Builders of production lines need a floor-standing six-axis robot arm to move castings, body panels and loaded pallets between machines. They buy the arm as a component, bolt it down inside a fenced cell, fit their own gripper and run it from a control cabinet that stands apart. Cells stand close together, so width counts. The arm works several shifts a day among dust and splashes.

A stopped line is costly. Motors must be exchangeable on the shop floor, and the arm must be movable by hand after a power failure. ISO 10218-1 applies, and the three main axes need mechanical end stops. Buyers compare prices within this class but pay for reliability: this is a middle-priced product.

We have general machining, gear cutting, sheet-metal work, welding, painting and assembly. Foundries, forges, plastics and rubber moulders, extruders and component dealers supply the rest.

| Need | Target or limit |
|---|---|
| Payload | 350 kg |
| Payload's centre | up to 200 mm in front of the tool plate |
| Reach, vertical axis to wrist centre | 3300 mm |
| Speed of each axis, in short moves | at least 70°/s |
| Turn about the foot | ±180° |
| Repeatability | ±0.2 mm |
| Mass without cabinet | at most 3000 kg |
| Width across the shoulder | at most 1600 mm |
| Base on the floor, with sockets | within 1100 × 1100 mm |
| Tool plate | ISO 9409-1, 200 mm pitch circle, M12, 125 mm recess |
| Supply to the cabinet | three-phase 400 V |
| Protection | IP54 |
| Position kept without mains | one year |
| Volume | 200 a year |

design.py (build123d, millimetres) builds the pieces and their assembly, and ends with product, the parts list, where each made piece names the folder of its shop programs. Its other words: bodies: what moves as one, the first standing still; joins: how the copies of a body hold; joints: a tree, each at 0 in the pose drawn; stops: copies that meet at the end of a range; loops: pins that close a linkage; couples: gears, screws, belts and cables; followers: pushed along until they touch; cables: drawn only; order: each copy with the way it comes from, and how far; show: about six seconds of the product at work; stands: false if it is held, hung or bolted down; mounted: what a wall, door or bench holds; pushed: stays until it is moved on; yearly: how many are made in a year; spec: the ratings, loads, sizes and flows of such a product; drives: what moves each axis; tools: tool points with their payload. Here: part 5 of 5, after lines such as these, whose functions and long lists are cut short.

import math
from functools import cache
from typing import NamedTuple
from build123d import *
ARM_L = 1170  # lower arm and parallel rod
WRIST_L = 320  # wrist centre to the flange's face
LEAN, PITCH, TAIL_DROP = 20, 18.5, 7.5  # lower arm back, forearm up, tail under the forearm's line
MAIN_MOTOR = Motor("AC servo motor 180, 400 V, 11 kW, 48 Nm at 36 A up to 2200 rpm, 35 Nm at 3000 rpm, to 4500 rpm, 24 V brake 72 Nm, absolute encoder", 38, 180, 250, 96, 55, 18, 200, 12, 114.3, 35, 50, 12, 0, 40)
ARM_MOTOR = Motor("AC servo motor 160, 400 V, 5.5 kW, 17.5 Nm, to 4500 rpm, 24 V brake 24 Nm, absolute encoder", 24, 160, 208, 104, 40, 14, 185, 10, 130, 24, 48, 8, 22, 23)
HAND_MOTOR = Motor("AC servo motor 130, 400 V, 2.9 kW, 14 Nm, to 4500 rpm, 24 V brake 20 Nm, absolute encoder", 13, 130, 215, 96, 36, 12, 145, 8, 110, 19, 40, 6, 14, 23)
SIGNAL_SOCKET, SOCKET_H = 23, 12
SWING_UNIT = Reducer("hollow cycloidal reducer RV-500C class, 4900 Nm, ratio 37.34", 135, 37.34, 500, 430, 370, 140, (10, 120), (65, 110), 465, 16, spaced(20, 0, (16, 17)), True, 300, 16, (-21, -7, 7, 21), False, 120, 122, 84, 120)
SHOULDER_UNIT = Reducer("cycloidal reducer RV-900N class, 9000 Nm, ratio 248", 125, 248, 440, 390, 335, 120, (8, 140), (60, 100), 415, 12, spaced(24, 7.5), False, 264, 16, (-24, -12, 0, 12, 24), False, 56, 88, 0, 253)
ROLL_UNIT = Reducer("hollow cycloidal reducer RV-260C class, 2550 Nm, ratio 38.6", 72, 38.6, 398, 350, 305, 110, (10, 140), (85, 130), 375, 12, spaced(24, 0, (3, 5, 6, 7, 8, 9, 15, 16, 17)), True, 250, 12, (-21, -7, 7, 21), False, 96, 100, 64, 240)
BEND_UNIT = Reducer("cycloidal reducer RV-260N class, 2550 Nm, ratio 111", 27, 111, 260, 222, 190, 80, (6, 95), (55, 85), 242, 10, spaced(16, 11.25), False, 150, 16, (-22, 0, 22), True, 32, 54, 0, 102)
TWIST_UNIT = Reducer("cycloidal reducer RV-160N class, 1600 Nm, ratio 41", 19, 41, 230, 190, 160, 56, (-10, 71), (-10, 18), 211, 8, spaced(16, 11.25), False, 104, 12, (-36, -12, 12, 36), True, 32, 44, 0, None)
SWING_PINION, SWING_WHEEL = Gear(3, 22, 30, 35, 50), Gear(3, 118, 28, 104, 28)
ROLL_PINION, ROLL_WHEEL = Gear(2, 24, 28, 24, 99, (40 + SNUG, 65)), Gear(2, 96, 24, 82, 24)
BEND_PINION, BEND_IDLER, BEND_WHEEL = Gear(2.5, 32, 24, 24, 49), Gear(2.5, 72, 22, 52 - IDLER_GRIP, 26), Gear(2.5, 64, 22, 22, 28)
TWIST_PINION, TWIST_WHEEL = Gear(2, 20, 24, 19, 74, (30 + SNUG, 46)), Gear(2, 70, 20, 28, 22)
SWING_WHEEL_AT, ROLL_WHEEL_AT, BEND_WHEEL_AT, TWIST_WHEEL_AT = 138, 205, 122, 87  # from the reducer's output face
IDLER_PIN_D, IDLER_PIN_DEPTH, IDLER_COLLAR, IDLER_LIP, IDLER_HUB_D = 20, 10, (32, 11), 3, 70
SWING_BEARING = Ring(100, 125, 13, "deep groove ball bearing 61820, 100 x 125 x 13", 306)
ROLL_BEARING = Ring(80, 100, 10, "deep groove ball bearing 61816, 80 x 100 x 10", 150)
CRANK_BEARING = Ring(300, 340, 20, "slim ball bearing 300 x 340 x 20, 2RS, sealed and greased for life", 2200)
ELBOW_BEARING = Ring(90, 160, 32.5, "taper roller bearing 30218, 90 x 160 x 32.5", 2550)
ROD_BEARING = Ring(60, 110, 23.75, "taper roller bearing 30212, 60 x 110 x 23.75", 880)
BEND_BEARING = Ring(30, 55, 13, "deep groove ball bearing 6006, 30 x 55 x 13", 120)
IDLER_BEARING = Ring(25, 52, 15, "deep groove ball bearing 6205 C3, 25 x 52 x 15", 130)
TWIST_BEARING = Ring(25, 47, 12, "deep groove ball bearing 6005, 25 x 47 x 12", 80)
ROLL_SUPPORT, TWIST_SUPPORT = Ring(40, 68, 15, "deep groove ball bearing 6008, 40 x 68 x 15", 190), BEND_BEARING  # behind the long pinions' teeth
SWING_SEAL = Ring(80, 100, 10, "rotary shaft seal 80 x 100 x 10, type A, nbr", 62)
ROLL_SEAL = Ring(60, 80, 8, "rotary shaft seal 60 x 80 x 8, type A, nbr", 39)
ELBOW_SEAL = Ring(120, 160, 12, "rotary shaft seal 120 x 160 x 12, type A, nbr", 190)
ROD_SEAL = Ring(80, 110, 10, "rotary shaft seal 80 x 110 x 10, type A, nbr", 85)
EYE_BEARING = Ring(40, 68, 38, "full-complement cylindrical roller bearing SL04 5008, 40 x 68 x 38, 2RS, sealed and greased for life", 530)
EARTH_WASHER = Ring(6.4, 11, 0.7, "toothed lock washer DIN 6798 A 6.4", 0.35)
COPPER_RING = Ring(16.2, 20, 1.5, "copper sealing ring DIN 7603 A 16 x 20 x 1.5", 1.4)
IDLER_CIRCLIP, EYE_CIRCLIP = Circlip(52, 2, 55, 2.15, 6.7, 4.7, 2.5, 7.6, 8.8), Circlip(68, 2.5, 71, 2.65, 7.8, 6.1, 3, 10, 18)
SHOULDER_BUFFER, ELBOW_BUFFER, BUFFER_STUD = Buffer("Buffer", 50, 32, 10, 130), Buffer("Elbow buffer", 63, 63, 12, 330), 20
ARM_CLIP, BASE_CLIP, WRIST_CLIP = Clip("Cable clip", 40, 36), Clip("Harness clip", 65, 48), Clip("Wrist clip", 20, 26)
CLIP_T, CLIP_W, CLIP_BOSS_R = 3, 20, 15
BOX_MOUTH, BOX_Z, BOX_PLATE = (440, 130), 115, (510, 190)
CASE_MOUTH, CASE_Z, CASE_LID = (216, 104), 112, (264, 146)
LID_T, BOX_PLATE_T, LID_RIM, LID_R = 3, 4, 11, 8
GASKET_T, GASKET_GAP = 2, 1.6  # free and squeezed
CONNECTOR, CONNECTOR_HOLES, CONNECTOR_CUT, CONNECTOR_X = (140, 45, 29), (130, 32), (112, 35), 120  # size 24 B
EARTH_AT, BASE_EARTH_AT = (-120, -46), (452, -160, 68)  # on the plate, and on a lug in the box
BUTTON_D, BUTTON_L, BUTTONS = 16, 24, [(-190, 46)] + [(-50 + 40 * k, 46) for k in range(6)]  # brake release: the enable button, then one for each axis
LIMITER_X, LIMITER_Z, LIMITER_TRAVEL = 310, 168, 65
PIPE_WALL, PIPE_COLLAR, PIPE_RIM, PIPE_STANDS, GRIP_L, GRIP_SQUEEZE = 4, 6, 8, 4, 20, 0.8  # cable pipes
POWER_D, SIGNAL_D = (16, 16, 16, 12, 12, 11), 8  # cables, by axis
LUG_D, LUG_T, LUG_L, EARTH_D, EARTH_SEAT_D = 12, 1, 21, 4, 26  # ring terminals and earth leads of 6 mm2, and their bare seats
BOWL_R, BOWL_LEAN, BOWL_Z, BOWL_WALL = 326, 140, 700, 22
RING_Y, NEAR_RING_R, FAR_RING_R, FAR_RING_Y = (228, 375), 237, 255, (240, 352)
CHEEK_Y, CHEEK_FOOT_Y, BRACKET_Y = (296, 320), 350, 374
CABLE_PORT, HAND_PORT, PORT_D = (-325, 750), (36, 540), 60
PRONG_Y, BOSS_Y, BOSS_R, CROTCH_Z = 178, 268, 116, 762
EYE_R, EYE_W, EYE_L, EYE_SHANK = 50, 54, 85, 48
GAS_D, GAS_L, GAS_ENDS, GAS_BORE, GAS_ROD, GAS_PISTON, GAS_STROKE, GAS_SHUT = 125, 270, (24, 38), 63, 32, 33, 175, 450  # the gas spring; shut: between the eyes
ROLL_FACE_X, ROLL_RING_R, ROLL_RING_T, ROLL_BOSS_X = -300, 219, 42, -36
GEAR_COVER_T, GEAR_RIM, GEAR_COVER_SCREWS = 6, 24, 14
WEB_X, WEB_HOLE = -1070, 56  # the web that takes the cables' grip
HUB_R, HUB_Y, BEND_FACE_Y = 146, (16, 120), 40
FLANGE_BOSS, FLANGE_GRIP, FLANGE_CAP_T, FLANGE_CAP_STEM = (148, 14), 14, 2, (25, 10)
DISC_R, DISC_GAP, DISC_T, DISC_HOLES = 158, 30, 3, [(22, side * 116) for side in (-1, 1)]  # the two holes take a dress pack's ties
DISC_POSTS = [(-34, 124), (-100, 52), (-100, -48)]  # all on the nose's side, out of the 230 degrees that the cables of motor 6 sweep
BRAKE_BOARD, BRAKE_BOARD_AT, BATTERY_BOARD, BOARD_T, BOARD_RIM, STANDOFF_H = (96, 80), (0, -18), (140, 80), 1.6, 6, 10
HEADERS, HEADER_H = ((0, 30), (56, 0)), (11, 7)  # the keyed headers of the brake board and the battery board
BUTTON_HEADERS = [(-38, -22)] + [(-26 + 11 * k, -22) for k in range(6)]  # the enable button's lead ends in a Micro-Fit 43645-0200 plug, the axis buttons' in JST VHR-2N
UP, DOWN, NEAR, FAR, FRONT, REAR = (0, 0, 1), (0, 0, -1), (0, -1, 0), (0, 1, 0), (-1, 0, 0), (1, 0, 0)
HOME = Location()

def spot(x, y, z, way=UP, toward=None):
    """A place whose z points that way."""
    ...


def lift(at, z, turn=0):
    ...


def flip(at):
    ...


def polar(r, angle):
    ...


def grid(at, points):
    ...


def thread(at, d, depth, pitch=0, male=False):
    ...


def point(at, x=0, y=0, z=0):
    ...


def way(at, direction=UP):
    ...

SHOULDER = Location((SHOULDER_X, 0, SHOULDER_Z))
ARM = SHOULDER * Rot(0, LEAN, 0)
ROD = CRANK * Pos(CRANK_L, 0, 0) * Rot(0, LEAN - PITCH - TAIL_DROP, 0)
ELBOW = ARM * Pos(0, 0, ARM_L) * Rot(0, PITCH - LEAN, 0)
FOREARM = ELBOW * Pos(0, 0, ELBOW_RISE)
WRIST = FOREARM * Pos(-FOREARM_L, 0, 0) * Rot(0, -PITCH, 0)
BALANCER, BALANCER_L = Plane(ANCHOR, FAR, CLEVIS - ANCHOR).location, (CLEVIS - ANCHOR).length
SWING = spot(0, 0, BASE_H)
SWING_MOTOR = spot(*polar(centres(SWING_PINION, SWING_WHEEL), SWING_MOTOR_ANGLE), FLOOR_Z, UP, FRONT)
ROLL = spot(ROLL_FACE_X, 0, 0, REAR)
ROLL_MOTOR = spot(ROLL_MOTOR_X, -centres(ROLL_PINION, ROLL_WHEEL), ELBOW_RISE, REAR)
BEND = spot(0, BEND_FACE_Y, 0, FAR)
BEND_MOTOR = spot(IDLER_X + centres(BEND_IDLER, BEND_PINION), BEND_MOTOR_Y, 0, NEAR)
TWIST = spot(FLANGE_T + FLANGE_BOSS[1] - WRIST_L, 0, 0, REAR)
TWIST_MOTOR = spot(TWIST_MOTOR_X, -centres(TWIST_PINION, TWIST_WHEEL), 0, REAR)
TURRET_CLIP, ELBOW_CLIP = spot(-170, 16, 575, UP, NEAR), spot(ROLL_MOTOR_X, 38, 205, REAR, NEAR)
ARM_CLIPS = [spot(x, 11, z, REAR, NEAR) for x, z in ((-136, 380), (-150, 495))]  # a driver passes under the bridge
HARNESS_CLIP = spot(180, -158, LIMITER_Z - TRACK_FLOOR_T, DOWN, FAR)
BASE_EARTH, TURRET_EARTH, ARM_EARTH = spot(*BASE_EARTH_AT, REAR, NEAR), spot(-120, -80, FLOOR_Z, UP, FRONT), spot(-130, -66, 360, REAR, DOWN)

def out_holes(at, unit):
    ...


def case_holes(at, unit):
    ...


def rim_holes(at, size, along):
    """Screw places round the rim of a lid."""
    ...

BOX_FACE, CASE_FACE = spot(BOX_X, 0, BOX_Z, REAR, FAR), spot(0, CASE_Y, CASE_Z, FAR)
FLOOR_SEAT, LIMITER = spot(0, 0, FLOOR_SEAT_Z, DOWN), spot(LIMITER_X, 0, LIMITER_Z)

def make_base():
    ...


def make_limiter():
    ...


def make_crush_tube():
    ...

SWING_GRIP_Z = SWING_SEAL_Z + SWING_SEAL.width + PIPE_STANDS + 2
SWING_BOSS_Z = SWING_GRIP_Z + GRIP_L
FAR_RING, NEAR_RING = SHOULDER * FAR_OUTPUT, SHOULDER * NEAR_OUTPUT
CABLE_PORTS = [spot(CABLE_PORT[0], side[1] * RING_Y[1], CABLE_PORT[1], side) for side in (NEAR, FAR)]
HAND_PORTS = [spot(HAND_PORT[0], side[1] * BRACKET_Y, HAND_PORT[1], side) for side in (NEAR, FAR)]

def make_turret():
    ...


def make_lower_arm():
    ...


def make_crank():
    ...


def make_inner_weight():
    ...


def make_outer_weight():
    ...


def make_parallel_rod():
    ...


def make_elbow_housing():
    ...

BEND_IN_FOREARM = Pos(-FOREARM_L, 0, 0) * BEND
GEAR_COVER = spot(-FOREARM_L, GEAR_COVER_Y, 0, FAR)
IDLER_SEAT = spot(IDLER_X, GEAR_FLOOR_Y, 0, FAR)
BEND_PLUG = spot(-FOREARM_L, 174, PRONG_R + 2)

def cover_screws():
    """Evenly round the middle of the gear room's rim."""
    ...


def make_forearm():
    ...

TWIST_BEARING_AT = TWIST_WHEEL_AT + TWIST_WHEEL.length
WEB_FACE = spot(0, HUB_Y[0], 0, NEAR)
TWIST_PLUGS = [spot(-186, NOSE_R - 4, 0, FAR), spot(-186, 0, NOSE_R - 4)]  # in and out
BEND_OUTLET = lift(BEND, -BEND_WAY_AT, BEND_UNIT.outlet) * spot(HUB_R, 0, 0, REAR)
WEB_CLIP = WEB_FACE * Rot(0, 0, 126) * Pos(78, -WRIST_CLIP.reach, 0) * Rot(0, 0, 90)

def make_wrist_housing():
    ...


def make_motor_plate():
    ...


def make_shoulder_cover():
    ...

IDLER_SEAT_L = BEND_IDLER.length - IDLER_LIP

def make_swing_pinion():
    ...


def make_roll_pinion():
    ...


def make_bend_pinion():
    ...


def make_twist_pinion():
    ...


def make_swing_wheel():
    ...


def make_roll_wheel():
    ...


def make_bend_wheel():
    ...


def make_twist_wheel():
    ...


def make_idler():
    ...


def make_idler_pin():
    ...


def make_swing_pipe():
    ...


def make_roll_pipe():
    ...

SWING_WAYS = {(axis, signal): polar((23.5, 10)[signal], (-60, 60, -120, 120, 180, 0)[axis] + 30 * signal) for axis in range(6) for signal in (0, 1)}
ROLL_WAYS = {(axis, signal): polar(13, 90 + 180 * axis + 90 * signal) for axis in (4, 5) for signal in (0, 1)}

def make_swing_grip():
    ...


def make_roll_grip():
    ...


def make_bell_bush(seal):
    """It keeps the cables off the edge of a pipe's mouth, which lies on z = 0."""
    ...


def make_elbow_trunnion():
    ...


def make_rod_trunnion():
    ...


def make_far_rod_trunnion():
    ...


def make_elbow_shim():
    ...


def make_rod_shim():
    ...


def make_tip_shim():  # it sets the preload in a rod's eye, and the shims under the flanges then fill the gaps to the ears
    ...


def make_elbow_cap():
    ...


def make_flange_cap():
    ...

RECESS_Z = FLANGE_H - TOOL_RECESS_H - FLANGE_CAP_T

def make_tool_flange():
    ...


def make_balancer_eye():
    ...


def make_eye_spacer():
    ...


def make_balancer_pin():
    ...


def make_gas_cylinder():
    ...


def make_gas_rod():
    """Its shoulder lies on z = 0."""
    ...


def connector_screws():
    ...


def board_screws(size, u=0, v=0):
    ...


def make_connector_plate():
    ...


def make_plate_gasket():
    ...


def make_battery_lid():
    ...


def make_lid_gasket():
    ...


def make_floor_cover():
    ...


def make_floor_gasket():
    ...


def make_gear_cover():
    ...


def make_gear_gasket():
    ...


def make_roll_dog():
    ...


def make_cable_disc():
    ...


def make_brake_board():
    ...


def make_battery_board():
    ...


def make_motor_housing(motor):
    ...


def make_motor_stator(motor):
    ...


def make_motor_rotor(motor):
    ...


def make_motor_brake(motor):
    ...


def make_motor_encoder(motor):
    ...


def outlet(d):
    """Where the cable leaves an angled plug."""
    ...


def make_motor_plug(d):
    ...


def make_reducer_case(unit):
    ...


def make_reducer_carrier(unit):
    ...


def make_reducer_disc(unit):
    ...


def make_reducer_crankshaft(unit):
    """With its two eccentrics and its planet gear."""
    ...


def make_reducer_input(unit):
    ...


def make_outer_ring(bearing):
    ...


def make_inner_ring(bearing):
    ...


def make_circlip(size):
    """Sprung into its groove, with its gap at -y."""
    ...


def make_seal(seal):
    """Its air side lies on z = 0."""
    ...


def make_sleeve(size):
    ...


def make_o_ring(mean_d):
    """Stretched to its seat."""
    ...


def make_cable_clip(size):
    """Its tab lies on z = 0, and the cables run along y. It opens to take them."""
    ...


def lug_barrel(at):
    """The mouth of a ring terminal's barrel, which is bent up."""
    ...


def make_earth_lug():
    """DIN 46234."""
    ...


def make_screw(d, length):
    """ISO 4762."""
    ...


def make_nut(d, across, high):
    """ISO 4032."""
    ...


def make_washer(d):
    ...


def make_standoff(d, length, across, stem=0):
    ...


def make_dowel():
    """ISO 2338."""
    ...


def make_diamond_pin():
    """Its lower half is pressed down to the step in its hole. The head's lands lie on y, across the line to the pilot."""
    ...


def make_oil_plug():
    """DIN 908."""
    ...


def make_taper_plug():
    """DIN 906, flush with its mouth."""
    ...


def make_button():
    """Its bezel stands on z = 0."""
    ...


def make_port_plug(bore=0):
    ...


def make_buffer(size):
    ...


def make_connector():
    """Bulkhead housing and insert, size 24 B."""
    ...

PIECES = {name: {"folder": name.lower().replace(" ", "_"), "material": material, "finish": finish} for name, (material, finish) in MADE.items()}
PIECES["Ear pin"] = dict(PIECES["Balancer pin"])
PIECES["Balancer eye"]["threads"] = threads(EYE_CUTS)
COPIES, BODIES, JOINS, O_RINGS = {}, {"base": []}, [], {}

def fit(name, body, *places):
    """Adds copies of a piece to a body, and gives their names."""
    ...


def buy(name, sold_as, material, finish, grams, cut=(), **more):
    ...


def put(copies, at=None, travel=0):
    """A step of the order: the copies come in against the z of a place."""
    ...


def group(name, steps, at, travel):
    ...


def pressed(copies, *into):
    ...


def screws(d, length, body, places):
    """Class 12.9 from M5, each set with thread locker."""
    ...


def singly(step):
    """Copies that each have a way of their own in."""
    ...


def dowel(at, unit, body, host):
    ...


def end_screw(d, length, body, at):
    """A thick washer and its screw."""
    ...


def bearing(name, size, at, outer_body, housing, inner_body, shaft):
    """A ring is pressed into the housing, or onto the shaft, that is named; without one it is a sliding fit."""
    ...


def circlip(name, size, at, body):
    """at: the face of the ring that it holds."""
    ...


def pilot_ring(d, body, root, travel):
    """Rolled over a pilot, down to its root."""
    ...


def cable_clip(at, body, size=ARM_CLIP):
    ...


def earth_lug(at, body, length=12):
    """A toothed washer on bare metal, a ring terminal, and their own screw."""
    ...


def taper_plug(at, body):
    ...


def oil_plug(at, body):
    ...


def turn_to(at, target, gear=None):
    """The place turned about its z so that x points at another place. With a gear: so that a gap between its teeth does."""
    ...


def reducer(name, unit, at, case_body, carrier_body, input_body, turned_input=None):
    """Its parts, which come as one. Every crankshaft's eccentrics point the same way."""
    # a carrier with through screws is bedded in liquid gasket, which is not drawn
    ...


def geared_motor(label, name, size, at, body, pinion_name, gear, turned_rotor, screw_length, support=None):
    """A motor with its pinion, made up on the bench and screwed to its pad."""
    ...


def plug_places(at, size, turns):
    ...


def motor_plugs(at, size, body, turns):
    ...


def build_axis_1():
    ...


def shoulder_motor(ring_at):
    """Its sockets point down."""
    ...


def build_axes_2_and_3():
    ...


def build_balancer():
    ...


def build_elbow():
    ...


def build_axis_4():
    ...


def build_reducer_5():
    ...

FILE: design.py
def build_drive_5():
    at, drive, idler, cover = FOREARM * BEND_IN_FOREARM, FOREARM * BEND_MOTOR, FOREARM * IDLER_SEAT, FOREARM * GEAR_COVER
    rotor, wheel = turn_to(drive, idler, BEND_PINION), lift(turn_to(at, idler, BEND_WHEEL), BEND_WHEEL_AT)
    return [
        *geared_motor("bend", "Arm", ARM_MOTOR, drive, "forearm", "Bend pinion", BEND_PINION, rotor, 30),
        put(fit("Bend wheel", "bend wheel", wheel), at, 60),
        *end_screw(8, 25, "bend wheel", lift(wheel, BEND_WHEEL.length)),
        put(fit("Idler pin", "forearm", idler), at, 60),
        *group("idler", [put(fit("Idler", "idler", flip(lift(idler, IDLER_COLLAR[1] + IDLER_SEAT_L)))),
                         put(bearing("Idler bearing", IDLER_BEARING, lift(idler, IDLER_COLLAR[1]), "idler", "Idler-1", "forearm", None), at, 40),
                         circlip("Idler", IDLER_CIRCLIP, lift(idler, IDLER_COLLAR[1] + IDLER_BEARING.width), "idler")], at, 60),
        *end_screw(8, 55, "forearm", lift(idler, IDLER_COLLAR[1] + IDLER_BEARING.width)),
        put(fit("Gear gasket", "forearm", cover), at, 20),
        put(fit("Gear cover", "forearm", lift(cover, GASKET_GAP)), at, 20),
        screws(6, 16, "forearm", grid(lift(cover, GASKET_GAP + GEAR_COVER_T), cover_screws())),
        *oil_plug(FOREARM * BEND_PLUG, "forearm"),
    ]

def build_axis_6():
    unit, at, drive, hub, web = TWIST_UNIT, WRIST * TWIST, WRIST * TWIST_MOTOR, WRIST * BEND, WRIST * WEB_FACE
    shaft, front = turn_to(at, drive, TWIST_WHEEL), flip(at)
    post = buy("Disc post", "hexagon standoff M6 x 30, male-female, 10 across flats, steel", "steel", "zinc steel", 19, [thread(HOME, 6, 10, male=True), thread(lift(HOME, DISC_GAP), 6, DISC_GAP / 2)])
    gears = [put(reducer("Twist", unit, at, "wrist", "flange", "twist wheel", shaft)), put(fit("Twist wheel", "twist wheel", flip(lift(shaft, TWIST_BEARING_AT))), at, 50),
             put(bearing("Twist bearing", TWIST_BEARING, lift(at, TWIST_BEARING_AT), "wrist", None, "twist wheel", "Twist input gear-1"), at, 30),
             pilot_ring(unit.body_d, "wrist", lift(at, unit.flange[1]), 120)]
    flange = [put(fit("Tool flange", "flange", front)), dowel(at, unit, "flange", "Tool flange-1")]
    return [
        *group("wrist", [put(fit("Wrist housing", "wrist", WRIST)), dowel(hub, BEND_UNIT, "wrist", "Wrist housing-1")], web, 140),
        screws(16, 40, "wrist", [flip(p) for p in out_holes(lift(hub, HUB_Y[0] - BEND_FACE_Y), BEND_UNIT)]),
        *group("twist reducer", gears, front, 150),
        screws(8, 35, "wrist", [flip(p) for p in case_holes(lift(at, unit.flange[0] + 9), unit)]),
        *group("flange", flange, front, 40),
        screws(12, 30, "flange", out_holes(lift(front, FLANGE_GRIP), unit)),
        put(pressed(fit("Flange cap", "flange", lift(front, RECESS_Z)), "Tool flange-1"), front, 30),
        *[step for plug in TWIST_PLUGS for step in oil_plug(WRIST * plug, "wrist")],
        taper_plug(WRIST * BEND_OUTLET, "wrist"),
        *cable_clip(WRIST * WEB_CLIP, "wrist", WRIST_CLIP),
        put(fit(post, "wrist", *grid(web, DISC_POSTS)), web, 20),
        put(fit("Cable disc", "wrist", lift(web, DISC_GAP)), WRIST * spot(0, 0, 0, UP), 300),
        screws(6, 10, "wrist", grid(lift(web, DISC_GAP + DISC_T), DISC_POSTS)),
        *geared_motor("twist", "Hand", HAND_MOTOR, drive, "wrist", "Twist pinion", TWIST_PINION, turn_to(drive, at), 25, TWIST_SUPPORT),
    ]


# each motor: its place, size and body, and how its two plugs are turned
MOTORS = [(SWING_MOTOR, MAIN_MOTOR, "turret", (135, 90)), (shoulder_motor(FAR_RING), MAIN_MOTOR, "turret", (90, 90)), (shoulder_motor(NEAR_RING), MAIN_MOTOR, "turret", (180, -90)),
          (ELBOW * ROLL_MOTOR, ARM_MOTOR, "elbow", (90, 90)), (FOREARM * BEND_MOTOR, ARM_MOTOR, "forearm", (180, 135)), (WRIST * TWIST_MOTOR, HAND_MOTOR, "wrist", (165, 135))]
PLATE_AT, LID_AT = lift(BOX_FACE, GASKET_GAP), lift(CASE_FACE, GASKET_GAP)
CONNECTORS = grid(lift(PLATE_AT, BOX_PLATE_T), [(-CONNECTOR_X, 0), (CONNECTOR_X, 0)])
BOARDS = [lift(flip(grid(PLATE_AT, [BRAKE_BOARD_AT])[0]), STANDOFF_H), lift(flip(LID_AT), STANDOFF_H)]
PLATE_EARTH = lift(flip(grid(PLATE_AT, [EARTH_AT])[0]), 0, 180)


def build_electrics():
    power = buy("Power connector", "heavy-duty connector, bulkhead housing 24 B with gasket, hinged frame and coded crimp modules: 12 poles of 40 A, 33 of 16 A and earth, 400 V, IP65", "aluminium", "#9a9c9e paint", 420)
    signal = buy("Signal connector", "heavy-duty connector, bulkhead housing 24 B with gasket, hinged frame and six coded 12-pole crimp modules, 250 V 10 A, IP65", "aluminium", "#9a9c9e paint", 390)
    standoff = buy("Board standoff", "brass spacer M3 x 10, threaded through, hexagon 5.5", "brass", "brass", 1.6, [thread(lift(HOME, STANDOFF_H), 3, STANDOFF_H)])
    switch = f"panel push button {BUTTON_D} mm, flush, momentary, 24 V 5 A, IP65, with its nut, lead and plug"
    button = buy("Release button", switch, "stainless 304", "stainless steel", 14, [thread(HOME, BUTTON_D, 14, 1, True)])
    nut = buy("Button nut", switch, "brass", "nickel", 2, [thread(lift(HOME, 3), BUTTON_D, 3, 1)])
    PIECES["Earth nut"] = {"bought": "ISO4032 M6"}
    outside = lift(flip(PLATE_EARTH), BOX_PLATE_T)

    def board(name, size, at, sheet):
        foot, places = lift(at, -STANDOFF_H), board_screws(size)
        return [put(fit(standoff, "base", *grid(foot, places)), at, 15), screws(3, 8, "base", [flip(p) for p in grid(lift(foot, -sheet), places)]),
                put(fit(name, "base", at), at, 20), screws(3, 6, "base", grid(lift(at, BOARD_T), places))]

    plate = [put(fit("Connector plate", "base", PLATE_AT)), put(fit(power, "base", CONNECTORS[0]) + fit(signal, "base", CONNECTORS[1]), BOX_FACE, 40),
             screws(4, 10, "base", grid(lift(PLATE_AT, BOX_PLATE_T + 5), connector_screws())), *earth_lug(PLATE_EARTH, "base", 20),
             put(fit("Earth washer", "base", outside), BOX_FACE, 25), put(fit("Earth nut", "base", lift(outside, EARTH_WASHER.width)), BOX_FACE, 25),
             put(fit(button, "base", *grid(lift(PLATE_AT, BOX_PLATE_T), BUTTONS)), BOX_FACE, BUTTON_L + 5), put(fit(nut, "base", *map(flip, grid(PLATE_AT, BUTTONS))), flip(BOX_FACE), BUTTON_L + 5),
             *board("Brake board", BRAKE_BOARD, BOARDS[0], BOX_PLATE_T)]
    lid = [put(fit("Battery lid", "base", LID_AT)), *board("Battery board", BATTERY_BOARD, BOARDS[1], LID_T)]
    grommet = buy("Cable grommet", "split rubber cable grommet for a 60 mm hole, bore 30", "rubber EPDM", "black rubber", 55)
    blank = buy("Blanking plug", "rubber blanking plug for a 60 mm hole", "rubber EPDM", "black rubber", 68)
    return [
        put(fit("Plate gasket", "base", BOX_FACE), BOX_FACE, 20), *group("connector plate", plate, BOX_FACE, 40), screws(6, 16, "base", rim_holes(lift(PLATE_AT, BOX_PLATE_T), BOX_PLATE, 4)),
        put(fit("Lid gasket", "base", CASE_FACE), CASE_FACE, 20), *group("battery lid", lid, CASE_FACE, 50), screws(6, 12, "base", rim_holes(lift(LID_AT, LID_T), CASE_LID, 3)),
        *[put(pressed(fit(name, "turret", at), "Turret-1"), at, 20) for name, ports in ((grommet, (CABLE_PORTS[0], HAND_PORTS[1])), (blank, (HAND_PORTS[0], CABLE_PORTS[1]))) for at in ports],
        *[step for row in MOTORS[1:] for step in singly(motor_plugs(*row))],
    ]


ORDER = build_axis_1() + build_balancer() + build_axes_2_and_3() + build_elbow() + build_axis_4() + build_reducer_5() + build_axis_6() + build_drive_5() + build_electrics()


# ================================================================ motion
def hinge(name, on, moves, at, axis=UP, span=None, **more):
    return {"name": name, "type": "hinge", "on": on, "moves": moves, "at": point(at), "axis": way(at, axis), **({"range": list(span)} if span else {}), **more}


def ratio(wheel, pinion):
    return wheel.teeth / pinion.teeth


# Motor 3 turns the crank, which goes through all of those 155 degrees. The controller keeps the crank 25 to 156 degrees from the lower arm, so that the
# parallelogram stays open. The joint "axis 3" is that angle, taken at the elbow, and the crank turns by axis 2 plus axis 3
ELBOW_RANGE = (-60, 71)
JOINTS = [
    hinge("axis 1", "base", "turret", SWING, UP, (-180, 180)),
    hinge("axis 2", "turret", "lower arm", SHOULDER, NEAR, (LEAN - 60, LEAN + 105), after={"axis 3": 24}),
    hinge("axis 3", "lower arm", "elbow", ELBOW, NEAR, ELBOW_RANGE, after={"axis 2": 50}),
    hinge("crank", "turret", "crank", SHOULDER, NEAR),
    hinge("rod", "crank", "rod", ROD, NEAR),
    hinge("axis 4", "elbow", "forearm", FOREARM * ROLL, UP, (-200, 200)),
    hinge("axis 5", "forearm", "wrist", WRIST, NEAR, (-115 - PITCH, 115 - PITCH)),
    hinge("axis 6", "wrist", "flange", WRIST * TWIST, UP, (-360, 360)),
    hinge("balancer", "turret", "balancer tube", BALANCER, REAR),
    {"name": "pull rod", "type": "slide", "on": "balancer tube", "moves": "balancer rod", "at": point(BALANCER, z=EYE_L + GAS_L), "axis": way(BALANCER), "range": [round(GAS_SHUT - BALANCER_L, 1), round(GAS_SHUT + GAS_STROKE - BALANCER_L, 1)]},
    {"name": "limiter", "type": "slide", "on": "base", "moves": "limiter", "at": point(LIMITER), "axis": list(FAR), "range": [-LIMITER_TRAVEL, LIMITER_TRAVEL]},
    hinge("swing wheel", "turret", "swing wheel", SWING),
    hinge("swing rotor", "turret", "swing rotor", SWING_MOTOR),
    hinge("shoulder rotor", "turret", "shoulder rotor", SHOULDER, NEAR),
    hinge("crank rotor", "turret", "crank rotor", SHOULDER, NEAR),
    hinge("roll wheel", "elbow", "roll wheel", FOREARM * ROLL),
    hinge("roll rotor", "elbow", "roll rotor", ELBOW * ROLL_MOTOR),
    hinge("bend wheel", "forearm", "bend wheel", WRIST, NEAR),
    hinge("idler", "forearm", "idler", FOREARM * IDLER_SEAT, DOWN),
    hinge("bend rotor", "forearm", "bend rotor", FOREARM * BEND_MOTOR),
    hinge("twist wheel", "wrist", "twist wheel", WRIST * TWIST),
    hinge("twist rotor", "wrist", "twist rotor", WRIST * TWIST_MOTOR),
]


def unit_couple(follows, drive, factor, name, copy=1):
    return {"follows": follows, "drive": drive, "ratio": factor, "between": [f"{name} input gear-{copy}", f"{name} reducer carrier-{copy}"], "unit": True}


def mesh(follows, drive, driven, driver, *between):
    return {"follows": follows, "drive": drive, "ratio": -driver.teeth / driven.teeth, "between": [f"{name}-1" for name in between]}


COUPLES = [
    unit_couple("swing wheel", "axis 1", -SWING_UNIT.ratio, "Swing"),
    mesh("swing rotor", "swing wheel", SWING_PINION, SWING_WHEEL, "Swing pinion", "Swing wheel"),
    unit_couple("shoulder rotor", "axis 2", SHOULDER_UNIT.ratio, "Shoulder"),
    unit_couple("crank rotor", "crank", SHOULDER_UNIT.ratio, "Shoulder", 2),
    unit_couple("roll wheel", "axis 4", ROLL_UNIT.ratio, "Roll"),
    mesh("roll rotor", "roll wheel", ROLL_PINION, ROLL_WHEEL, "Roll pinion", "Roll wheel"),
    unit_couple("bend wheel", "axis 5", BEND_UNIT.ratio, "Bend"),
    mesh("idler", "bend wheel", BEND_IDLER, BEND_WHEEL, "Idler", "Bend wheel"),
    mesh("bend rotor", "idler", BEND_PINION, BEND_IDLER, "Bend pinion", "Idler"),
    unit_couple("twist wheel", "axis 6", TWIST_UNIT.ratio, "Twist"),
    mesh("twist rotor", "twist wheel", TWIST_PINION, TWIST_WHEEL, "Twist pinion", "Twist wheel"),
]


def drive(joint, name, copy, rated, peak, speed):
    return {"joint": joint, "by": [f"{name} motor stator-{copy}", f"{name} motor rotor-{copy}"], "rated": rated, "peak": peak, "speed": speed, "brake": True}


# rated: the lesser of the reducer's rating and 0.8 x motor x ratio. peak: 2.5 times that, for speeding up and braking.
# The wrist's drives take 350 kg whose centre is 250 mm out from the flange. Even at 300 mm, axis 2 holds at most 7.4 kNm (12.4 less the gas spring's share) and axis 3
# 8.7 kNm (11.0 less the counterweight's). Their motors then lift with 37 and 44 Nm, losses counted, and their brakes hold 72. Lifting, holding and lowering in turn,
# motor 3 gives 37 Nm rms; a lift at full speed lasts a second and asks 19 kW, and the motors give 20 for three. At rest the bearings of reducers 1 and 4
# take up to 30.1 and 9.7 kNm; the controller's load model eases the starts and stops at long reach, to keep within their 34.3 and 12.7 kNm.
# Zeros: axis 1 by a pin through dog and lug; the others in turn by a level on the arm's pad, the elbow's lug, the roll dog's seat and the tool flange.
# The arm works behind a fence, whose gate opens the stop circuit.
DRIVES = [drive("axis 1", "Main", 1, 4900, 12250, 80), drive("axis 2", "Main", 2, 9000, 22500, 100), {**drive("axis 3", "Main", 3, 9000, 22500, 100), "with": "axis 2"},
          drive("axis 4", "Arm", 1, 2150, 5400, 110), drive("axis 5", "Arm", 2, 2550, 6370, 80), drive("axis 6", "Hand", 1, 1600, 4000, 150)]


def stop(body, at, x, y, z, heading=None):
    """A point of a cable in a link's frame. Without a heading it runs smoothly between its neighbours."""
    return body, Vector(point(at, x, y, z)), heading and Vector(way(at, heading))


def cable(d, stops, finish="black rubber"):
    through = []
    for k, (body, here, heading) in enumerate(stops):
        heading = heading or (here - stops[k - 1][1]).normalized() + (stops[k + 1][1] - here).normalized()
        through.append([body, [round(v, 1) for v in here], [round(v, 3) for v in heading.normalized()]])
    return {"d": d, "finish": finish, "through": through}


def through_clip(body, at, a, b, size=ARM_CLIP):
    return [stop(body, at, size.reach - b, side * CLIP_W / 2, size.bore / 2 + CLIP_T + a, NEAR) for side in (1, -1)]


def base_loop(u, v):
    """From the base's clip, round its room and up the pipe to the turret's grip: 1.25 m, in which axis 1 twists the harness by 145 degrees a metre."""
    loop = [stop("base", spot(x, y, z, UP, (*polar(1, heading), 0)), 0, u, v, REAR) for x, y, z, heading in ((-70, -150, 115, 170), (-200, 20, 88, 90), (-100, 175, 75, 0), (0, 85, 75, -90))]
    return [*through_clip("base", HARNESS_CLIP, -v, u, BASE_CLIP), *loop, stop("base", HOME, u, v, 160, UP), *[stop("turret", HOME, u, v, z, UP) for z in (SWING_GRIP_Z, SWING_BOSS_Z)]]


def motor_cable(axis, signal):
    """From the base's connector to a motor's plug. axis counts from 0; signal is 0 for the power cable, 1 for the encoder's."""
    at, size, body, turns = MOTORS[axis]
    end = stop(body, plug_places(at, size, turns)[signal] * outlet((size.socket, SIGNAL_SOCKET)[signal]), 0, 0, 0, DOWN)
    u, v = SWING_WAYS[axis, signal]
    stops = [stop("base", CONNECTORS[signal], 17 * (2.5 - (4, 3, 2, 1, 0, 5)[axis]), 6, -20, DOWN), *base_loop(u, v)]
    if axis == 0:
        return [*stops, *([stop("turret", HOME, -2, -55, 512, (-0.2, -1, 0.5)), stop("turret", HOME, -8, -102, 590, UP), stop("turret", HOME, -2, -108, 672)] if signal else []), end]
    if axis == 1:
        x, z = HAND_PORT[0] + (5, -8)[signal], HAND_PORT[1]  # they keep low, under the crank's keel
        stops += [stop("turret", HOME, 4 - 13 * signal, 68, 513 + 5 * signal, (0, 1, 0.15)), stop("turret", HOME, x - 14, 190, z - 12), *[stop("turret", HOME, x, y, z, FAR) for y in (CHEEK_Y[0] - 10, BRACKET_Y + 8)]]
        return [*stops, stop("turret", HOME, 8 - 16 * signal, 470 + 20 * signal, 620), stop("turret", HOME, -190, 585 + 85 * signal, 835 + 45 * signal), end]
    if axis == 2:
        x, z = CABLE_PORT[0] + (-5, 8)[signal], CABLE_PORT[1]
        stops += [stop("turret", HOME, -100 - 10 * signal, -62 + 14 * signal, 555 + 10 * signal), stop("turret", HOME, -290 + 16 * signal, -96 - 10 * signal, BOWL_Z), *[stop("turret", HOME, x, -y, z, NEAR) for y in (225, RING_Y[1] + 8)]]
        return [*stops, *([stop("turret", HOME, -330, -560, 815), stop("turret", HOME, -322, -680, 880)] if signal else []), end]
    a, b = polar((9.5, 16)[signal], 120 * axis + 60 * signal)  # its place in the arm's bundle
    stops += [*through_clip("turret", TURRET_CLIP, a, b), stop("turret", HOME, -370 + a, b - 45, 770 + a / 2, (-0.5, 0, 1)), stop("lower arm", ARM, a - 30, b - 45, 40, (-0.3, 0, 1)),
              *[held for at in ARM_CLIPS for held in through_clip("lower arm", ARM * at, a, b)], stop("lower arm", ARM, a - 78, b + 30, CROTCH_Z + 20, (0.1, 0.1, 1)),
              stop("lower arm", ARM, a - 70, b + 45, 990, (0.15, 0, 1)), stop("elbow", ELBOW, a - 10, b + 36, 0, (0.4, -0.1, 1)), *through_clip("elbow", ELBOW * ELBOW_CLIP, a, b)]
    if axis == 3:
        x = 183 + 55 * signal
        return [*stops, stop("elbow", ELBOW, 100 + 30 * signal, 20 + 16 * signal, 300 - 10 * signal), stop("elbow", ELBOW, x - 8, 0, 370), end]
    p, q = ROLL_WAYS[axis, signal]  # from the elbow's clip to the forearm's grip are 1.18 m, in which axis 4 twists them by 170 degrees a metre
    stops += [stop("elbow", FOREARM, ROLL_BOSS_X + 12, p, -q, FRONT), *[stop("forearm", FOREARM, x, p, -q, FRONT) for x in (WEB_X, WEB_X - GRIP_L)]]
    if axis == 4:
        return [*stops, stop("forearm", FOREARM, *((-1275, 56, 0), (-1297, -10, -66))[signal]), end]
    y, aside = (-6, 6.5)[signal], 12 * signal  # a loose half turn, from which axis 5 draws 80 mm; between the wrist's web and its disc, both cross axis 5 itself
    stops += [stop("forearm", FOREARM, -1160, 38 + aside, 58 - aside), stop("forearm", FOREARM, -1215 + aside, 88, -10), stop("forearm", FOREARM, -1270, 40 + aside, -82),
              stop("forearm", FOREARM, -1375, y - 6, -89, FRONT), stop("forearm", FOREARM, -1500, y - 18, -89, FRONT), stop("forearm", FOREARM, -1595, -6.5, aside - 62, (-1, 0, 0.35)),
              stop("wrist", WRIST, 0, -6.5, aside, (-1, 0, 0.6)), *through_clip("wrist", WRIST * WEB_CLIP, 0, (-4.3, 5.7)[signal], WRIST_CLIP),
              stop("wrist", WRIST, -72 + aside, -12, 112, (0.1, -0.6, 1)), stop("wrist", WRIST, -30 + 14 * signal, -44, 138 + 5 * signal, (1, -0.8 + aside / 25, -0.1))]
    return [*stops, *([stop("wrist", WRIST, 31, -50, 116)] if signal else []), end]


def header(k, place):
    return stop("base", BOARDS[k], *place, BOARD_T + HEADER_H[k], DOWN)


def button_lead(button, place):
    return [stop("base", PLATE_AT, *button, BOX_PLATE_T - BUTTON_L, DOWN), stop("base", PLATE_AT, (button[0] + place[0]) / 2, 34, -50 - abs(button[0] - place[0]) / 8, (place[0] - button[0], -42, 0)), header(0, place)]


def earth_end(body, at, heading):
    return stop(body, lug_barrel(lift(at, EARTH_WASHER.width)), 0, 0, 0, heading)


# The cabinet stands apart. It holds the mains breaker, the fuses of the 24 V, a 24 V battery of 7 Ah for releasing the brakes by hand, the six drives and the two-channel stop circuit, which cuts their torque and the 24 V of the brakes.
# Rails: motor phases, 400 V from the drives: 36 A on axes 1 to 3 (4 x 6 mm2; these motors induce 335 V at 4133 rpm), 12 A on 4 and 5 and 8 A on 6 (4 x 1.5 mm2),
#   and 2.5 times that for three seconds; 24 V, 4 A, from the cabinet's brake outputs (0.6 A a brake) and, for release by hand, from its key switch to the brake board;
#   5 V, 1 A, from the drives to the encoders; 3.6 V, 0.6 mA, from the three lithium cells on the battery board, which keep the encoders' turn counts while the mains is off;
#   earth from the power connector to the plate and to the base, by each power cable's fourth core to its motor and so to that link, and from the turret to the lower arm.
# Motor n and its brake: drive n and brake output n, by the power connector and power cable n. Its encoder and winding sensor: drive n, by the signal connector and encoder cable n.
# The brake board's six outputs join the brake cores at the power connector; the battery board's six join the encoder cables at the signal connector.
# All are torsion cables. They are threaded from the motors down, with their crimp modules out of the connectors' frames; grips, grommets and clips open to take them.
CABLES = [cable(SIGNAL_D if signal else POWER_D[axis], motor_cable(axis, signal)) for axis in range(6) for signal in (0, 1)]
BOARD_CABLES = [[stop("base", CONNECTORS[0], 44, -11, -20, DOWN), stop("base", PLATE_AT, -40, -30, -78, (76, -37, 0)), header(0, HEADERS[0])],
                [stop("base", CONNECTORS[1], 44, -11, -20, DOWN), stop("base", HOME, 250, 150, 80), stop("base", HOME, 60, 250, 76), stop("base", HOME, -50, 266, 76), stop("base", HOME, -78, 318, 82), stop("base", HOME, -44, 356, 90),
                 stop("base", HOME, 16, 362, 102), header(1, HEADERS[1])]]  # its loop lets the lid be laid down
CABLES += [cable(SIGNAL_D, stops, "grey plastic") for stops in BOARD_CABLES] + [cable(4, button_lead(*row), "grey plastic") for row in zip(BUTTONS, BUTTON_HEADERS)]
EARTH_LEADS = [[stop("base", CONNECTORS[0], -30, -12, -20, DOWN), stop("base", PLATE_AT, -157, -31, -29), earth_end("base", PLATE_EARTH, DOWN)],
               [stop("base", CONNECTORS[0], -48, -12, -20, DOWN), stop("base", HOME, 440, -196, 100), stop("base", HOME, 462, -214, 96), stop("base", HOME, 482, -200, 76), earth_end("base", BASE_EARTH, DOWN)],
               [earth_end("turret", TURRET_EARTH, UP), stop("turret", HOME, -250, -62, 600), stop("turret", HOME, -375, -70, 770, (-0.5, 0, 1)), stop("lower arm", ARM, -30, -70, 40, (-0.3, 0, 1)),
                stop("lower arm", ARM, -86, -68, 250), earth_end("lower arm", ARM * ARM_EARTH, DOWN)]]
CABLES += [cable(EARTH_D, stops, "#7fae2e plastic") for stops in EARTH_LEADS]

if __name__ == "__main__":
    assembly = Compound(children=[
        COPIES["Base"][0] * make_base(),  # Base-1
        COPIES["Turret"][0] * make_turret(),  # Turret-1
        COPIES["Lower arm"][0] * make_lower_arm(),  # Lower arm-1
        COPIES["Crank"][0] * make_crank(),  # Crank-1
        COPIES["Parallel rod"][0] * make_parallel_rod(),  # Parallel rod-1
        COPIES["Elbow housing"][0] * make_elbow_housing(),  # Elbow housing-1
        COPIES["Forearm"][0] * make_forearm(),  # Forearm-1
        COPIES["Wrist housing"][0] * make_wrist_housing(),  # Wrist housing-1
        *[place * make_motor_plate() for place in COPIES["Motor plate"]],  # Motor plate
        *[place * make_shoulder_cover() for place in COPIES["Shoulder cover"]],  # Shoulder cover
        COPIES["Swing pinion"][0] * make_swing_pinion(),  # Swing pinion-1
        COPIES["Swing wheel"][0] * make_swing_wheel(),  # Swing wheel-1
        COPIES["Roll pinion"][0] * make_roll_pinion(),  # Roll pinion-1
        COPIES["Roll wheel"][0] * make_roll_wheel(),  # Roll wheel-1
        COPIES["Bend pinion"][0] * make_bend_pinion(),  # Bend pinion-1
        COPIES["Idler"][0] * make_idler(),  # Idler-1
        COPIES["Bend wheel"][0] * make_bend_wheel(),  # Bend wheel-1
        COPIES["Twist pinion"][0] * make_twist_pinion(),  # Twist pinion-1
        COPIES["Twist wheel"][0] * make_twist_wheel(),  # Twist wheel-1
        COPIES["Idler pin"][0] * make_idler_pin(),  # Idler pin-1
        COPIES["Swing pipe"][0] * make_swing_pipe(),  # Swing pipe-1
        COPIES["Roll pipe"][0] * make_roll_pipe(),  # Roll pipe-1
        *[place * make_elbow_trunnion() for place in COPIES["Elbow trunnion"]],  # Elbow trunnion
        *[place * make_rod_trunnion() for place in COPIES["Rod trunnion"]],  # Rod trunnion
        *[place * make_far_rod_trunnion() for place in COPIES["Far rod trunnion"]],  # Far rod trunnion
        *[place * make_elbow_cap() for place in COPIES["Elbow cap"]],  # Elbow cap
        COPIES["Tool flange"][0] * make_tool_flange(),  # Tool flange-1
        COPIES["Flange cap"][0] * make_flange_cap(),  # Flange cap-1
        *[place * make_balancer_eye() for place in COPIES["Balancer eye"]],  # Balancer eye
        *[place * make_balancer_pin() for place in COPIES["Balancer pin"]],  # Balancer pin
        COPIES["Connector plate"][0] * make_connector_plate(),  # Connector plate-1
        COPIES["Battery lid"][0] * make_battery_lid(),  # Battery lid-1
        COPIES["Gear cover"][0] * make_gear_cover(),  # Gear cover-1
        COPIES["Roll dog"][0] * make_roll_dog(),  # Roll dog-1
        COPIES["Cable disc"][0] * make_cable_disc(),  # Cable disc-1
        COPIES["Plate gasket"][0] * make_plate_gasket(),  # Plate gasket-1
        COPIES["Lid gasket"][0] * make_lid_gasket(),  # Lid gasket-1
        COPIES["Gear gasket"][0] * make_gear_gasket(),  # Gear gasket-1
        COPIES["Brake board"][0] * make_brake_board(),  # Brake board-1
        COPIES["Battery board"][0] * make_battery_board(),  # Battery board-1
        *[place * make_rod_shim() for place in COPIES["Rod shim"]],  # Rod shim
        *[place * make_tip_shim() for place in COPIES["Tip shim"]],  # Tip shim
        *[place * make_elbow_shim() for place in COPIES["Elbow shim"]],  # Elbow shim
        COPIES["Limiter"][0] * make_limiter(),  # Limiter-1
        *[place * make_crush_tube() for place in COPIES["Crush tube"]],  # Crush tube
        *[place * make_eye_spacer() for place in COPIES["Eye spacer"]],  # Eye spacer
        COPIES["Floor cover"][0] * make_floor_cover(),  # Floor cover-1
        COPIES["Floor gasket"][0] * make_floor_gasket(),  # Floor gasket-1
        COPIES["Ear pin"][0] * make_balancer_pin(),  # Ear pin-1
        COPIES["Inner weight"][0] * make_inner_weight(),  # Inner weight-1
        COPIES["Outer weight"][0] * make_outer_weight(),  # Outer weight-1
        COPIES["O-ring 91"][0] * make_o_ring(O_RINGS[91]),  # O-ring 91-1
        COPIES["Swing cable grip"][0] * make_swing_grip(),  # Swing cable grip-1
        *[place * make_dowel() for place in COPIES["Dowel"]],  # Dowel
        *[place * make_diamond_pin() for place in COPIES["Diamond pin"]],  # Diamond pin
        COPIES["Swing reducer case"][0] * make_reducer_case(SWING_UNIT),  # Swing reducer case-1
        COPIES["Swing reducer carrier"][0] * make_reducer_carrier(SWING_UNIT),  # Swing reducer carrier-1
        *[place * make_reducer_disc(SWING_UNIT) for place in COPIES["Swing cycloid disc"]],  # Swing cycloid disc
        *[place * make_reducer_crankshaft(SWING_UNIT) for place in COPIES["Swing crankshaft"]],  # Swing crankshaft
        COPIES["Swing input gear"][0] * make_reducer_input(SWING_UNIT),  # Swing input gear-1
        COPIES["Swing bearing outer ring"][0] * make_outer_ring(SWING_BEARING),  # Swing bearing outer ring-1
        COPIES["Swing bearing inner ring"][0] * make_inner_ring(SWING_BEARING),  # Swing bearing inner ring-1
        COPIES["O-ring 425"][0] * make_o_ring(O_RINGS[425]),  # O-ring 425-1
        COPIES["Swing seal"][0] * make_seal(SWING_SEAL),  # Swing seal-1
        *[place * make_sleeve(COPPER_RING) for place in COPIES["Copper ring"]],  # Copper ring
        *[place * make_oil_plug() for place in COPIES["Oil plug"]],  # Oil plug
        *[place * make_cable_clip(ARM_CLIP) for place in COPIES["Cable clip"]],  # Cable clip
        *[place * make_motor_housing(MAIN_MOTOR) for place in COPIES["Main motor housing"]],  # Main motor housing
        *[place * make_motor_stator(MAIN_MOTOR) for place in COPIES["Main motor stator"]],  # Main motor stator
        *[place * make_motor_rotor(MAIN_MOTOR) for place in COPIES["Main motor rotor"]],  # Main motor rotor
        *[place * make_motor_brake(MAIN_MOTOR) for place in COPIES["Main motor brake"]],  # Main motor brake
        *[place * make_motor_encoder(MAIN_MOTOR) for place in COPIES["Main motor encoder"]],  # Main motor encoder
        *[place * make_o_ring(O_RINGS[112]) for place in COPIES["O-ring 112"]],  # O-ring 112
        COPIES["Washer M12"][0] * make_washer(12),  # Washer M12-1
        *[place * make_motor_plug(40) for place in COPIES["Motor plug M40"]],  # Motor plug M40
        *[place * make_motor_plug(23) for place in COPIES["Motor plug M23"]],  # Motor plug M23

        *[place * make_outer_ring(EYE_BEARING) for place in COPIES["Eye bearing outer ring"]],  # Eye bearing outer ring
        *[place * make_inner_ring(EYE_BEARING) for place in COPIES["Eye bearing inner ring"]],  # Eye bearing inner ring
        *[place * make_circlip(EYE_CIRCLIP) for place in COPIES["Eye circlip"]],  # Eye circlip
        COPIES["Idler circlip"][0] * make_circlip(IDLER_CIRCLIP),  # Idler circlip-1
        *[place * make_outer_ring(ROD_BEARING) for place in COPIES["Rod bearing outer ring"]],  # Rod bearing outer ring
        *[place * make_inner_ring(ROD_BEARING) for place in COPIES["Rod bearing inner ring"]],  # Rod bearing inner ring
        *[place * make_seal(ROD_SEAL) for place in COPIES["Rod seal"]],  # Rod seal
        COPIES["Crank bearing outer ring"][0] * make_outer_ring(CRANK_BEARING),  # Crank bearing outer ring-1
        COPIES["Crank bearing inner ring"][0] * make_inner_ring(CRANK_BEARING),  # Crank bearing inner ring-1
        *[place * make_buffer(SHOULDER_BUFFER) for place in COPIES["Buffer"]],  # Buffer
        COPIES["Elbow buffer"][0] * make_buffer(ELBOW_BUFFER),  # Elbow buffer-1
        *[place * make_reducer_case(SHOULDER_UNIT) for place in COPIES["Shoulder reducer case"]],  # Shoulder reducer case
        *[place * make_reducer_carrier(SHOULDER_UNIT) for place in COPIES["Shoulder reducer carrier"]],  # Shoulder reducer carrier
        *[place * make_reducer_disc(SHOULDER_UNIT) for place in COPIES["Shoulder cycloid disc"]],  # Shoulder cycloid disc
        *[place * make_reducer_crankshaft(SHOULDER_UNIT) for place in COPIES["Shoulder crankshaft"]],  # Shoulder crankshaft
        *[place * make_reducer_input(SHOULDER_UNIT) for place in COPIES["Shoulder input gear"]],  # Shoulder input gear
        *[place * make_o_ring(O_RINGS[340]) for place in COPIES["O-ring 340"]],  # O-ring 340
        *[place * make_outer_ring(ELBOW_BEARING) for place in COPIES["Elbow bearing outer ring"]],  # Elbow bearing outer ring
        *[place * make_inner_ring(ELBOW_BEARING) for place in COPIES["Elbow bearing inner ring"]],  # Elbow bearing inner ring
        *[place * make_seal(ELBOW_SEAL) for place in COPIES["Elbow seal"]],  # Elbow seal
        COPIES["O-ring 71"][0] * make_o_ring(O_RINGS[71]),  # O-ring 71-1
        COPIES["Roll cable grip"][0] * make_roll_grip(),  # Roll cable grip-1
        COPIES["Roll reducer case"][0] * make_reducer_case(ROLL_UNIT),  # Roll reducer case-1
        COPIES["Roll reducer carrier"][0] * make_reducer_carrier(ROLL_UNIT),  # Roll reducer carrier-1
        *[place * make_reducer_disc(ROLL_UNIT) for place in COPIES["Roll cycloid disc"]],  # Roll cycloid disc
        *[place * make_reducer_crankshaft(ROLL_UNIT) for place in COPIES["Roll crankshaft"]],  # Roll crankshaft
        COPIES["Roll input gear"][0] * make_reducer_input(ROLL_UNIT),  # Roll input gear-1
        COPIES["Roll bearing outer ring"][0] * make_outer_ring(ROLL_BEARING),  # Roll bearing outer ring-1
        COPIES["Roll bearing inner ring"][0] * make_inner_ring(ROLL_BEARING),  # Roll bearing inner ring-1
        COPIES["O-ring 345"][0] * make_o_ring(O_RINGS[345]),  # O-ring 345-1
        COPIES["Roll seal"][0] * make_seal(ROLL_SEAL),  # Roll seal-1
        *[place * make_motor_housing(ARM_MOTOR) for place in COPIES["Arm motor housing"]],  # Arm motor housing
        *[place * make_motor_stator(ARM_MOTOR) for place in COPIES["Arm motor stator"]],  # Arm motor stator
        *[place * make_motor_rotor(ARM_MOTOR) for place in COPIES["Arm motor rotor"]],  # Arm motor rotor
        *[place * make_motor_brake(ARM_MOTOR) for place in COPIES["Arm motor brake"]],  # Arm motor brake
        *[place * make_motor_encoder(ARM_MOTOR) for place in COPIES["Arm motor encoder"]],  # Arm motor encoder
        *[place * make_o_ring(O_RINGS[128]) for place in COPIES["O-ring 128"]],  # O-ring 128
        *[place * make_washer(8) for place in COPIES["Washer M8"]],  # Washer M8
        COPIES["Bend bearing outer ring"][0] * make_outer_ring(BEND_BEARING),  # Bend bearing outer ring-1
        COPIES["Bend bearing inner ring"][0] * make_inner_ring(BEND_BEARING),  # Bend bearing inner ring-1
        COPIES["O-ring 220"][0] * make_o_ring(O_RINGS[220]),  # O-ring 220-1
        COPIES["Bend reducer case"][0] * make_reducer_case(BEND_UNIT),  # Bend reducer case-1
        COPIES["Bend reducer carrier"][0] * make_reducer_carrier(BEND_UNIT),  # Bend reducer carrier-1
        *[place * make_reducer_disc(BEND_UNIT) for place in COPIES["Bend cycloid disc"]],  # Bend cycloid disc
        *[place * make_reducer_crankshaft(BEND_UNIT) for place in COPIES["Bend crankshaft"]],  # Bend crankshaft
        COPIES["Bend input gear"][0] * make_reducer_input(BEND_UNIT),  # Bend input gear-1
        COPIES["Twist reducer case"][0] * make_reducer_case(TWIST_UNIT),  # Twist reducer case-1
        COPIES["Twist reducer carrier"][0] * make_reducer_carrier(TWIST_UNIT),  # Twist reducer carrier-1
        *[place * make_reducer_disc(TWIST_UNIT) for place in COPIES["Twist cycloid disc"]],  # Twist cycloid disc
        *[place * make_reducer_crankshaft(TWIST_UNIT) for place in COPIES["Twist crankshaft"]],  # Twist crankshaft
        COPIES["Twist input gear"][0] * make_reducer_input(TWIST_UNIT),  # Twist input gear-1
        COPIES["Twist bearing outer ring"][0] * make_outer_ring(TWIST_BEARING),  # Twist bearing outer ring-1
        COPIES["Twist bearing inner ring"][0] * make_inner_ring(TWIST_BEARING),  # Twist bearing inner ring-1
        COPIES["O-ring 185"][0] * make_o_ring(O_RINGS[185]),  # O-ring 185-1
        *[place * make_standoff(6, DISC_GAP, 10, 10) for place in COPIES["Disc post"]],  # Disc post
        COPIES["Hand motor housing"][0] * make_motor_housing(HAND_MOTOR),  # Hand motor housing-1
        COPIES["Hand motor stator"][0] * make_motor_stator(HAND_MOTOR),  # Hand motor stator-1
        COPIES["Hand motor rotor"][0] * make_motor_rotor(HAND_MOTOR),  # Hand motor rotor-1
        COPIES["Hand motor brake"][0] * make_motor_brake(HAND_MOTOR),  # Hand motor brake-1
        COPIES["Hand motor encoder"][0] * make_motor_encoder(HAND_MOTOR),  # Hand motor encoder-1
        COPIES["O-ring 108"][0] * make_o_ring(O_RINGS[108]),  # O-ring 108-1
        COPIES["Washer M6"][0] * make_washer(6),  # Washer M6-1
        COPIES["Idler bearing outer ring"][0] * make_outer_ring(IDLER_BEARING),  # Idler bearing outer ring-1
        COPIES["Idler bearing inner ring"][0] * make_inner_ring(IDLER_BEARING),  # Idler bearing inner ring-1
        COPIES["Power connector"][0] * make_connector(),  # Power connector-1
        COPIES["Signal connector"][0] * make_connector(),  # Signal connector-1
        *[place * make_sleeve(EARTH_WASHER) for place in COPIES["Earth washer"]],  # Earth washer
        COPIES["Earth nut"][0] * make_nut(6, 10, 5.2),  # Earth nut-1
        *[place * make_standoff(3, STANDOFF_H, 5.5) for place in COPIES["Board standoff"]],  # Board standoff
        *[place * make_port_plug(30) for place in COPIES["Cable grommet"]],  # Cable grommet
        *[place * make_port_plug() for place in COPIES["Blanking plug"]],  # Blanking plug
        COPIES["Harness clip"][0] * make_cable_clip(BASE_CLIP),  # Harness clip-1
        COPIES["Wrist clip"][0] * make_cable_clip(WRIST_CLIP),  # Wrist clip-1
        *[place * make_earth_lug() for place in COPIES["Earth lug"]],  # Earth lug
        *[place * make_taper_plug() for place in COPIES["Outlet plug"]],  # Outlet plug
        COPIES["Swing bell bush"][0] * make_bell_bush(SWING_SEAL),  # Swing bell bush-1
        *[place * make_bell_bush(ROLL_SEAL) for place in COPIES["Roll bell bush"]],  # Roll bell bush
        COPIES["Gas spring cylinder"][0] * make_gas_cylinder(),  # Gas spring cylinder-1
        COPIES["Gas spring rod"][0] * make_gas_rod(),  # Gas spring rod-1
        *[place * make_button() for place in COPIES["Release button"]],  # Release button
        *[place * make_nut(BUTTON_D, 19, 3) for place in COPIES["Button nut"]],  # Button nut
        COPIES["Roll pinion bearing outer ring"][0] * make_outer_ring(ROLL_SUPPORT),  # Roll pinion bearing outer ring-1
        COPIES["Roll pinion bearing inner ring"][0] * make_inner_ring(ROLL_SUPPORT),  # Roll pinion bearing inner ring-1
        COPIES["Twist pinion bearing outer ring"][0] * make_outer_ring(TWIST_SUPPORT),  # Twist pinion bearing outer ring-1
        COPIES["Twist pinion bearing inner ring"][0] * make_inner_ring(TWIST_SUPPORT),  # Twist pinion bearing inner ring-1
        *[place * make_screw(3, 6) for place in COPIES["Screw M3x6"]],  # Screw M3x6
        *[place * make_screw(3, 8) for place in COPIES["Screw M3x8"]],  # Screw M3x8
        *[place * make_screw(4, 10) for place in COPIES["Screw M4x10"]],  # Screw M4x10
        *[place * make_screw(5, 16) for place in COPIES["Screw M5x16"]],  # Screw M5x16
        *[place * make_screw(6, 10) for place in COPIES["Screw M6x10"]],  # Screw M6x10
        *[place * make_screw(6, 12) for place in COPIES["Screw M6x12"]],  # Screw M6x12
        *[place * make_screw(6, 16) for place in COPIES["Screw M6x16"]],  # Screw M6x16
        COPIES["Screw M6x20"][0] * make_screw(6, 20),  # Screw M6x20-1
        COPIES["Screw M6x60"][0] * make_screw(6, 60),  # Screw M6x60-1
        *[place * make_screw(8, 16) for place in COPIES["Screw M8x16"]],  # Screw M8x16
        *[place * make_screw(8, 20) for place in COPIES["Screw M8x20"]],  # Screw M8x20
        *[place * make_screw(8, 25) for place in COPIES["Screw M8x25"]],  # Screw M8x25
        COPIES["Screw M8x30"][0] * make_screw(8, 30),  # Screw M8x30-1
        *[place * make_screw(8, 35) for place in COPIES["Screw M8x35"]],  # Screw M8x35
        COPIES["Screw M8x55"][0] * make_screw(8, 55),  # Screw M8x55-1
        COPIES["Screw M8x80"][0] * make_screw(8, 80),  # Screw M8x80-1
        *[place * make_screw(10, 25) for place in COPIES["Screw M10x25"]],  # Screw M10x25
        *[place * make_screw(10, 30) for place in COPIES["Screw M10x30"]],  # Screw M10x30
        *[place * make_screw(10, 55) for place in COPIES["Screw M10x55"]],  # Screw M10x55
        *[place * make_screw(12, 30) for place in COPIES["Screw M12x30"]],  # Screw M12x30
        COPIES["Screw M12x35"][0] * make_screw(12, 35),  # Screw M12x35-1
        *[place * make_screw(12, 45) for place in COPIES["Screw M12x45"]],  # Screw M12x45
        *[place * make_screw(12, 60) for place in COPIES["Screw M12x60"]],  # Screw M12x60
        *[place * make_screw(12, 180) for place in COPIES["Screw M12x180"]],  # Screw M12x180
        *[place * make_screw(16, 40) for place in COPIES["Screw M16x40"]],  # Screw M16x40
        *[place * make_screw(16, 90) for place in COPIES["Screw M16x90"]],  # Screw M16x90
        *[place * make_screw(16, 140) for place in COPIES["Screw M16x140"]],  # Screw M16x140
        *[place * make_screw(16, 160) for place in COPIES["Screw M16x160"]],  # Screw M16x160
    ])

product = {
    "name": "Six-axis parallelogram robot, 350 kg, 3300 mm",
    "yearly": 200,
    "pieces": PIECES,
    "bodies": BODIES,
    "joins": JOINS,
    "joints": JOINTS,
    "loops": [{"between": ["rod", "elbow"], "at": point(ROD, z=ARM_L), "axis": list(NEAR)}, {"between": ["balancer rod", "lower arm"], "at": point(BALANCER, z=BALANCER_L), "axis": list(NEAR)}],
    "couples": COUPLES,
    "stops": [{"joint": "limiter", "at": side * LIMITER_TRAVEL, "between": ["Limiter-1", f"Crush tube-{k + 1}"]} for k, side in enumerate((-1, 1))],
    "followers": [{"joint": "limiter", "between": ["Limiter-1", "Turret-1"], "pushed": True}],
    "drives": DRIVES,
    "tools": [{"on": "Tool flange-1", "at": point(WRIST, -WRIST_L), "payload_kg": 350}],
    "cables": CABLES,
    "order": ORDER,
    "show": [
        {"move": {"axis 1": 50, "axis 2": 65, "axis 3": -20, "axis 5": 45}, "seconds": 1.5},
        {"move": {"axis 2": 85, "axis 3": -32, "axis 5": 37, "axis 6": 90}, "seconds": 0.7},
        {"move": {"axis 2": 15, "axis 3": 20, "axis 5": 55}, "seconds": 0.8},
        {"move": {"axis 1": -60, "axis 4": 90, "axis 5": -60, "axis 6": -180}, "seconds": 1.8},
        {"move": {"axis 1": 0, "axis 2": 0, "axis 3": 0, "axis 4": 0, "axis 5": 0, "axis 6": 0}, "seconds": 1.4},
    ],
    "stands": False,
    "mounted": ["Base-1"],
    "spec": {"grams": 2606000, "volts": 400, "ip": 54, "mates": [["Tool flange-1", "PCD 200"]]},
}
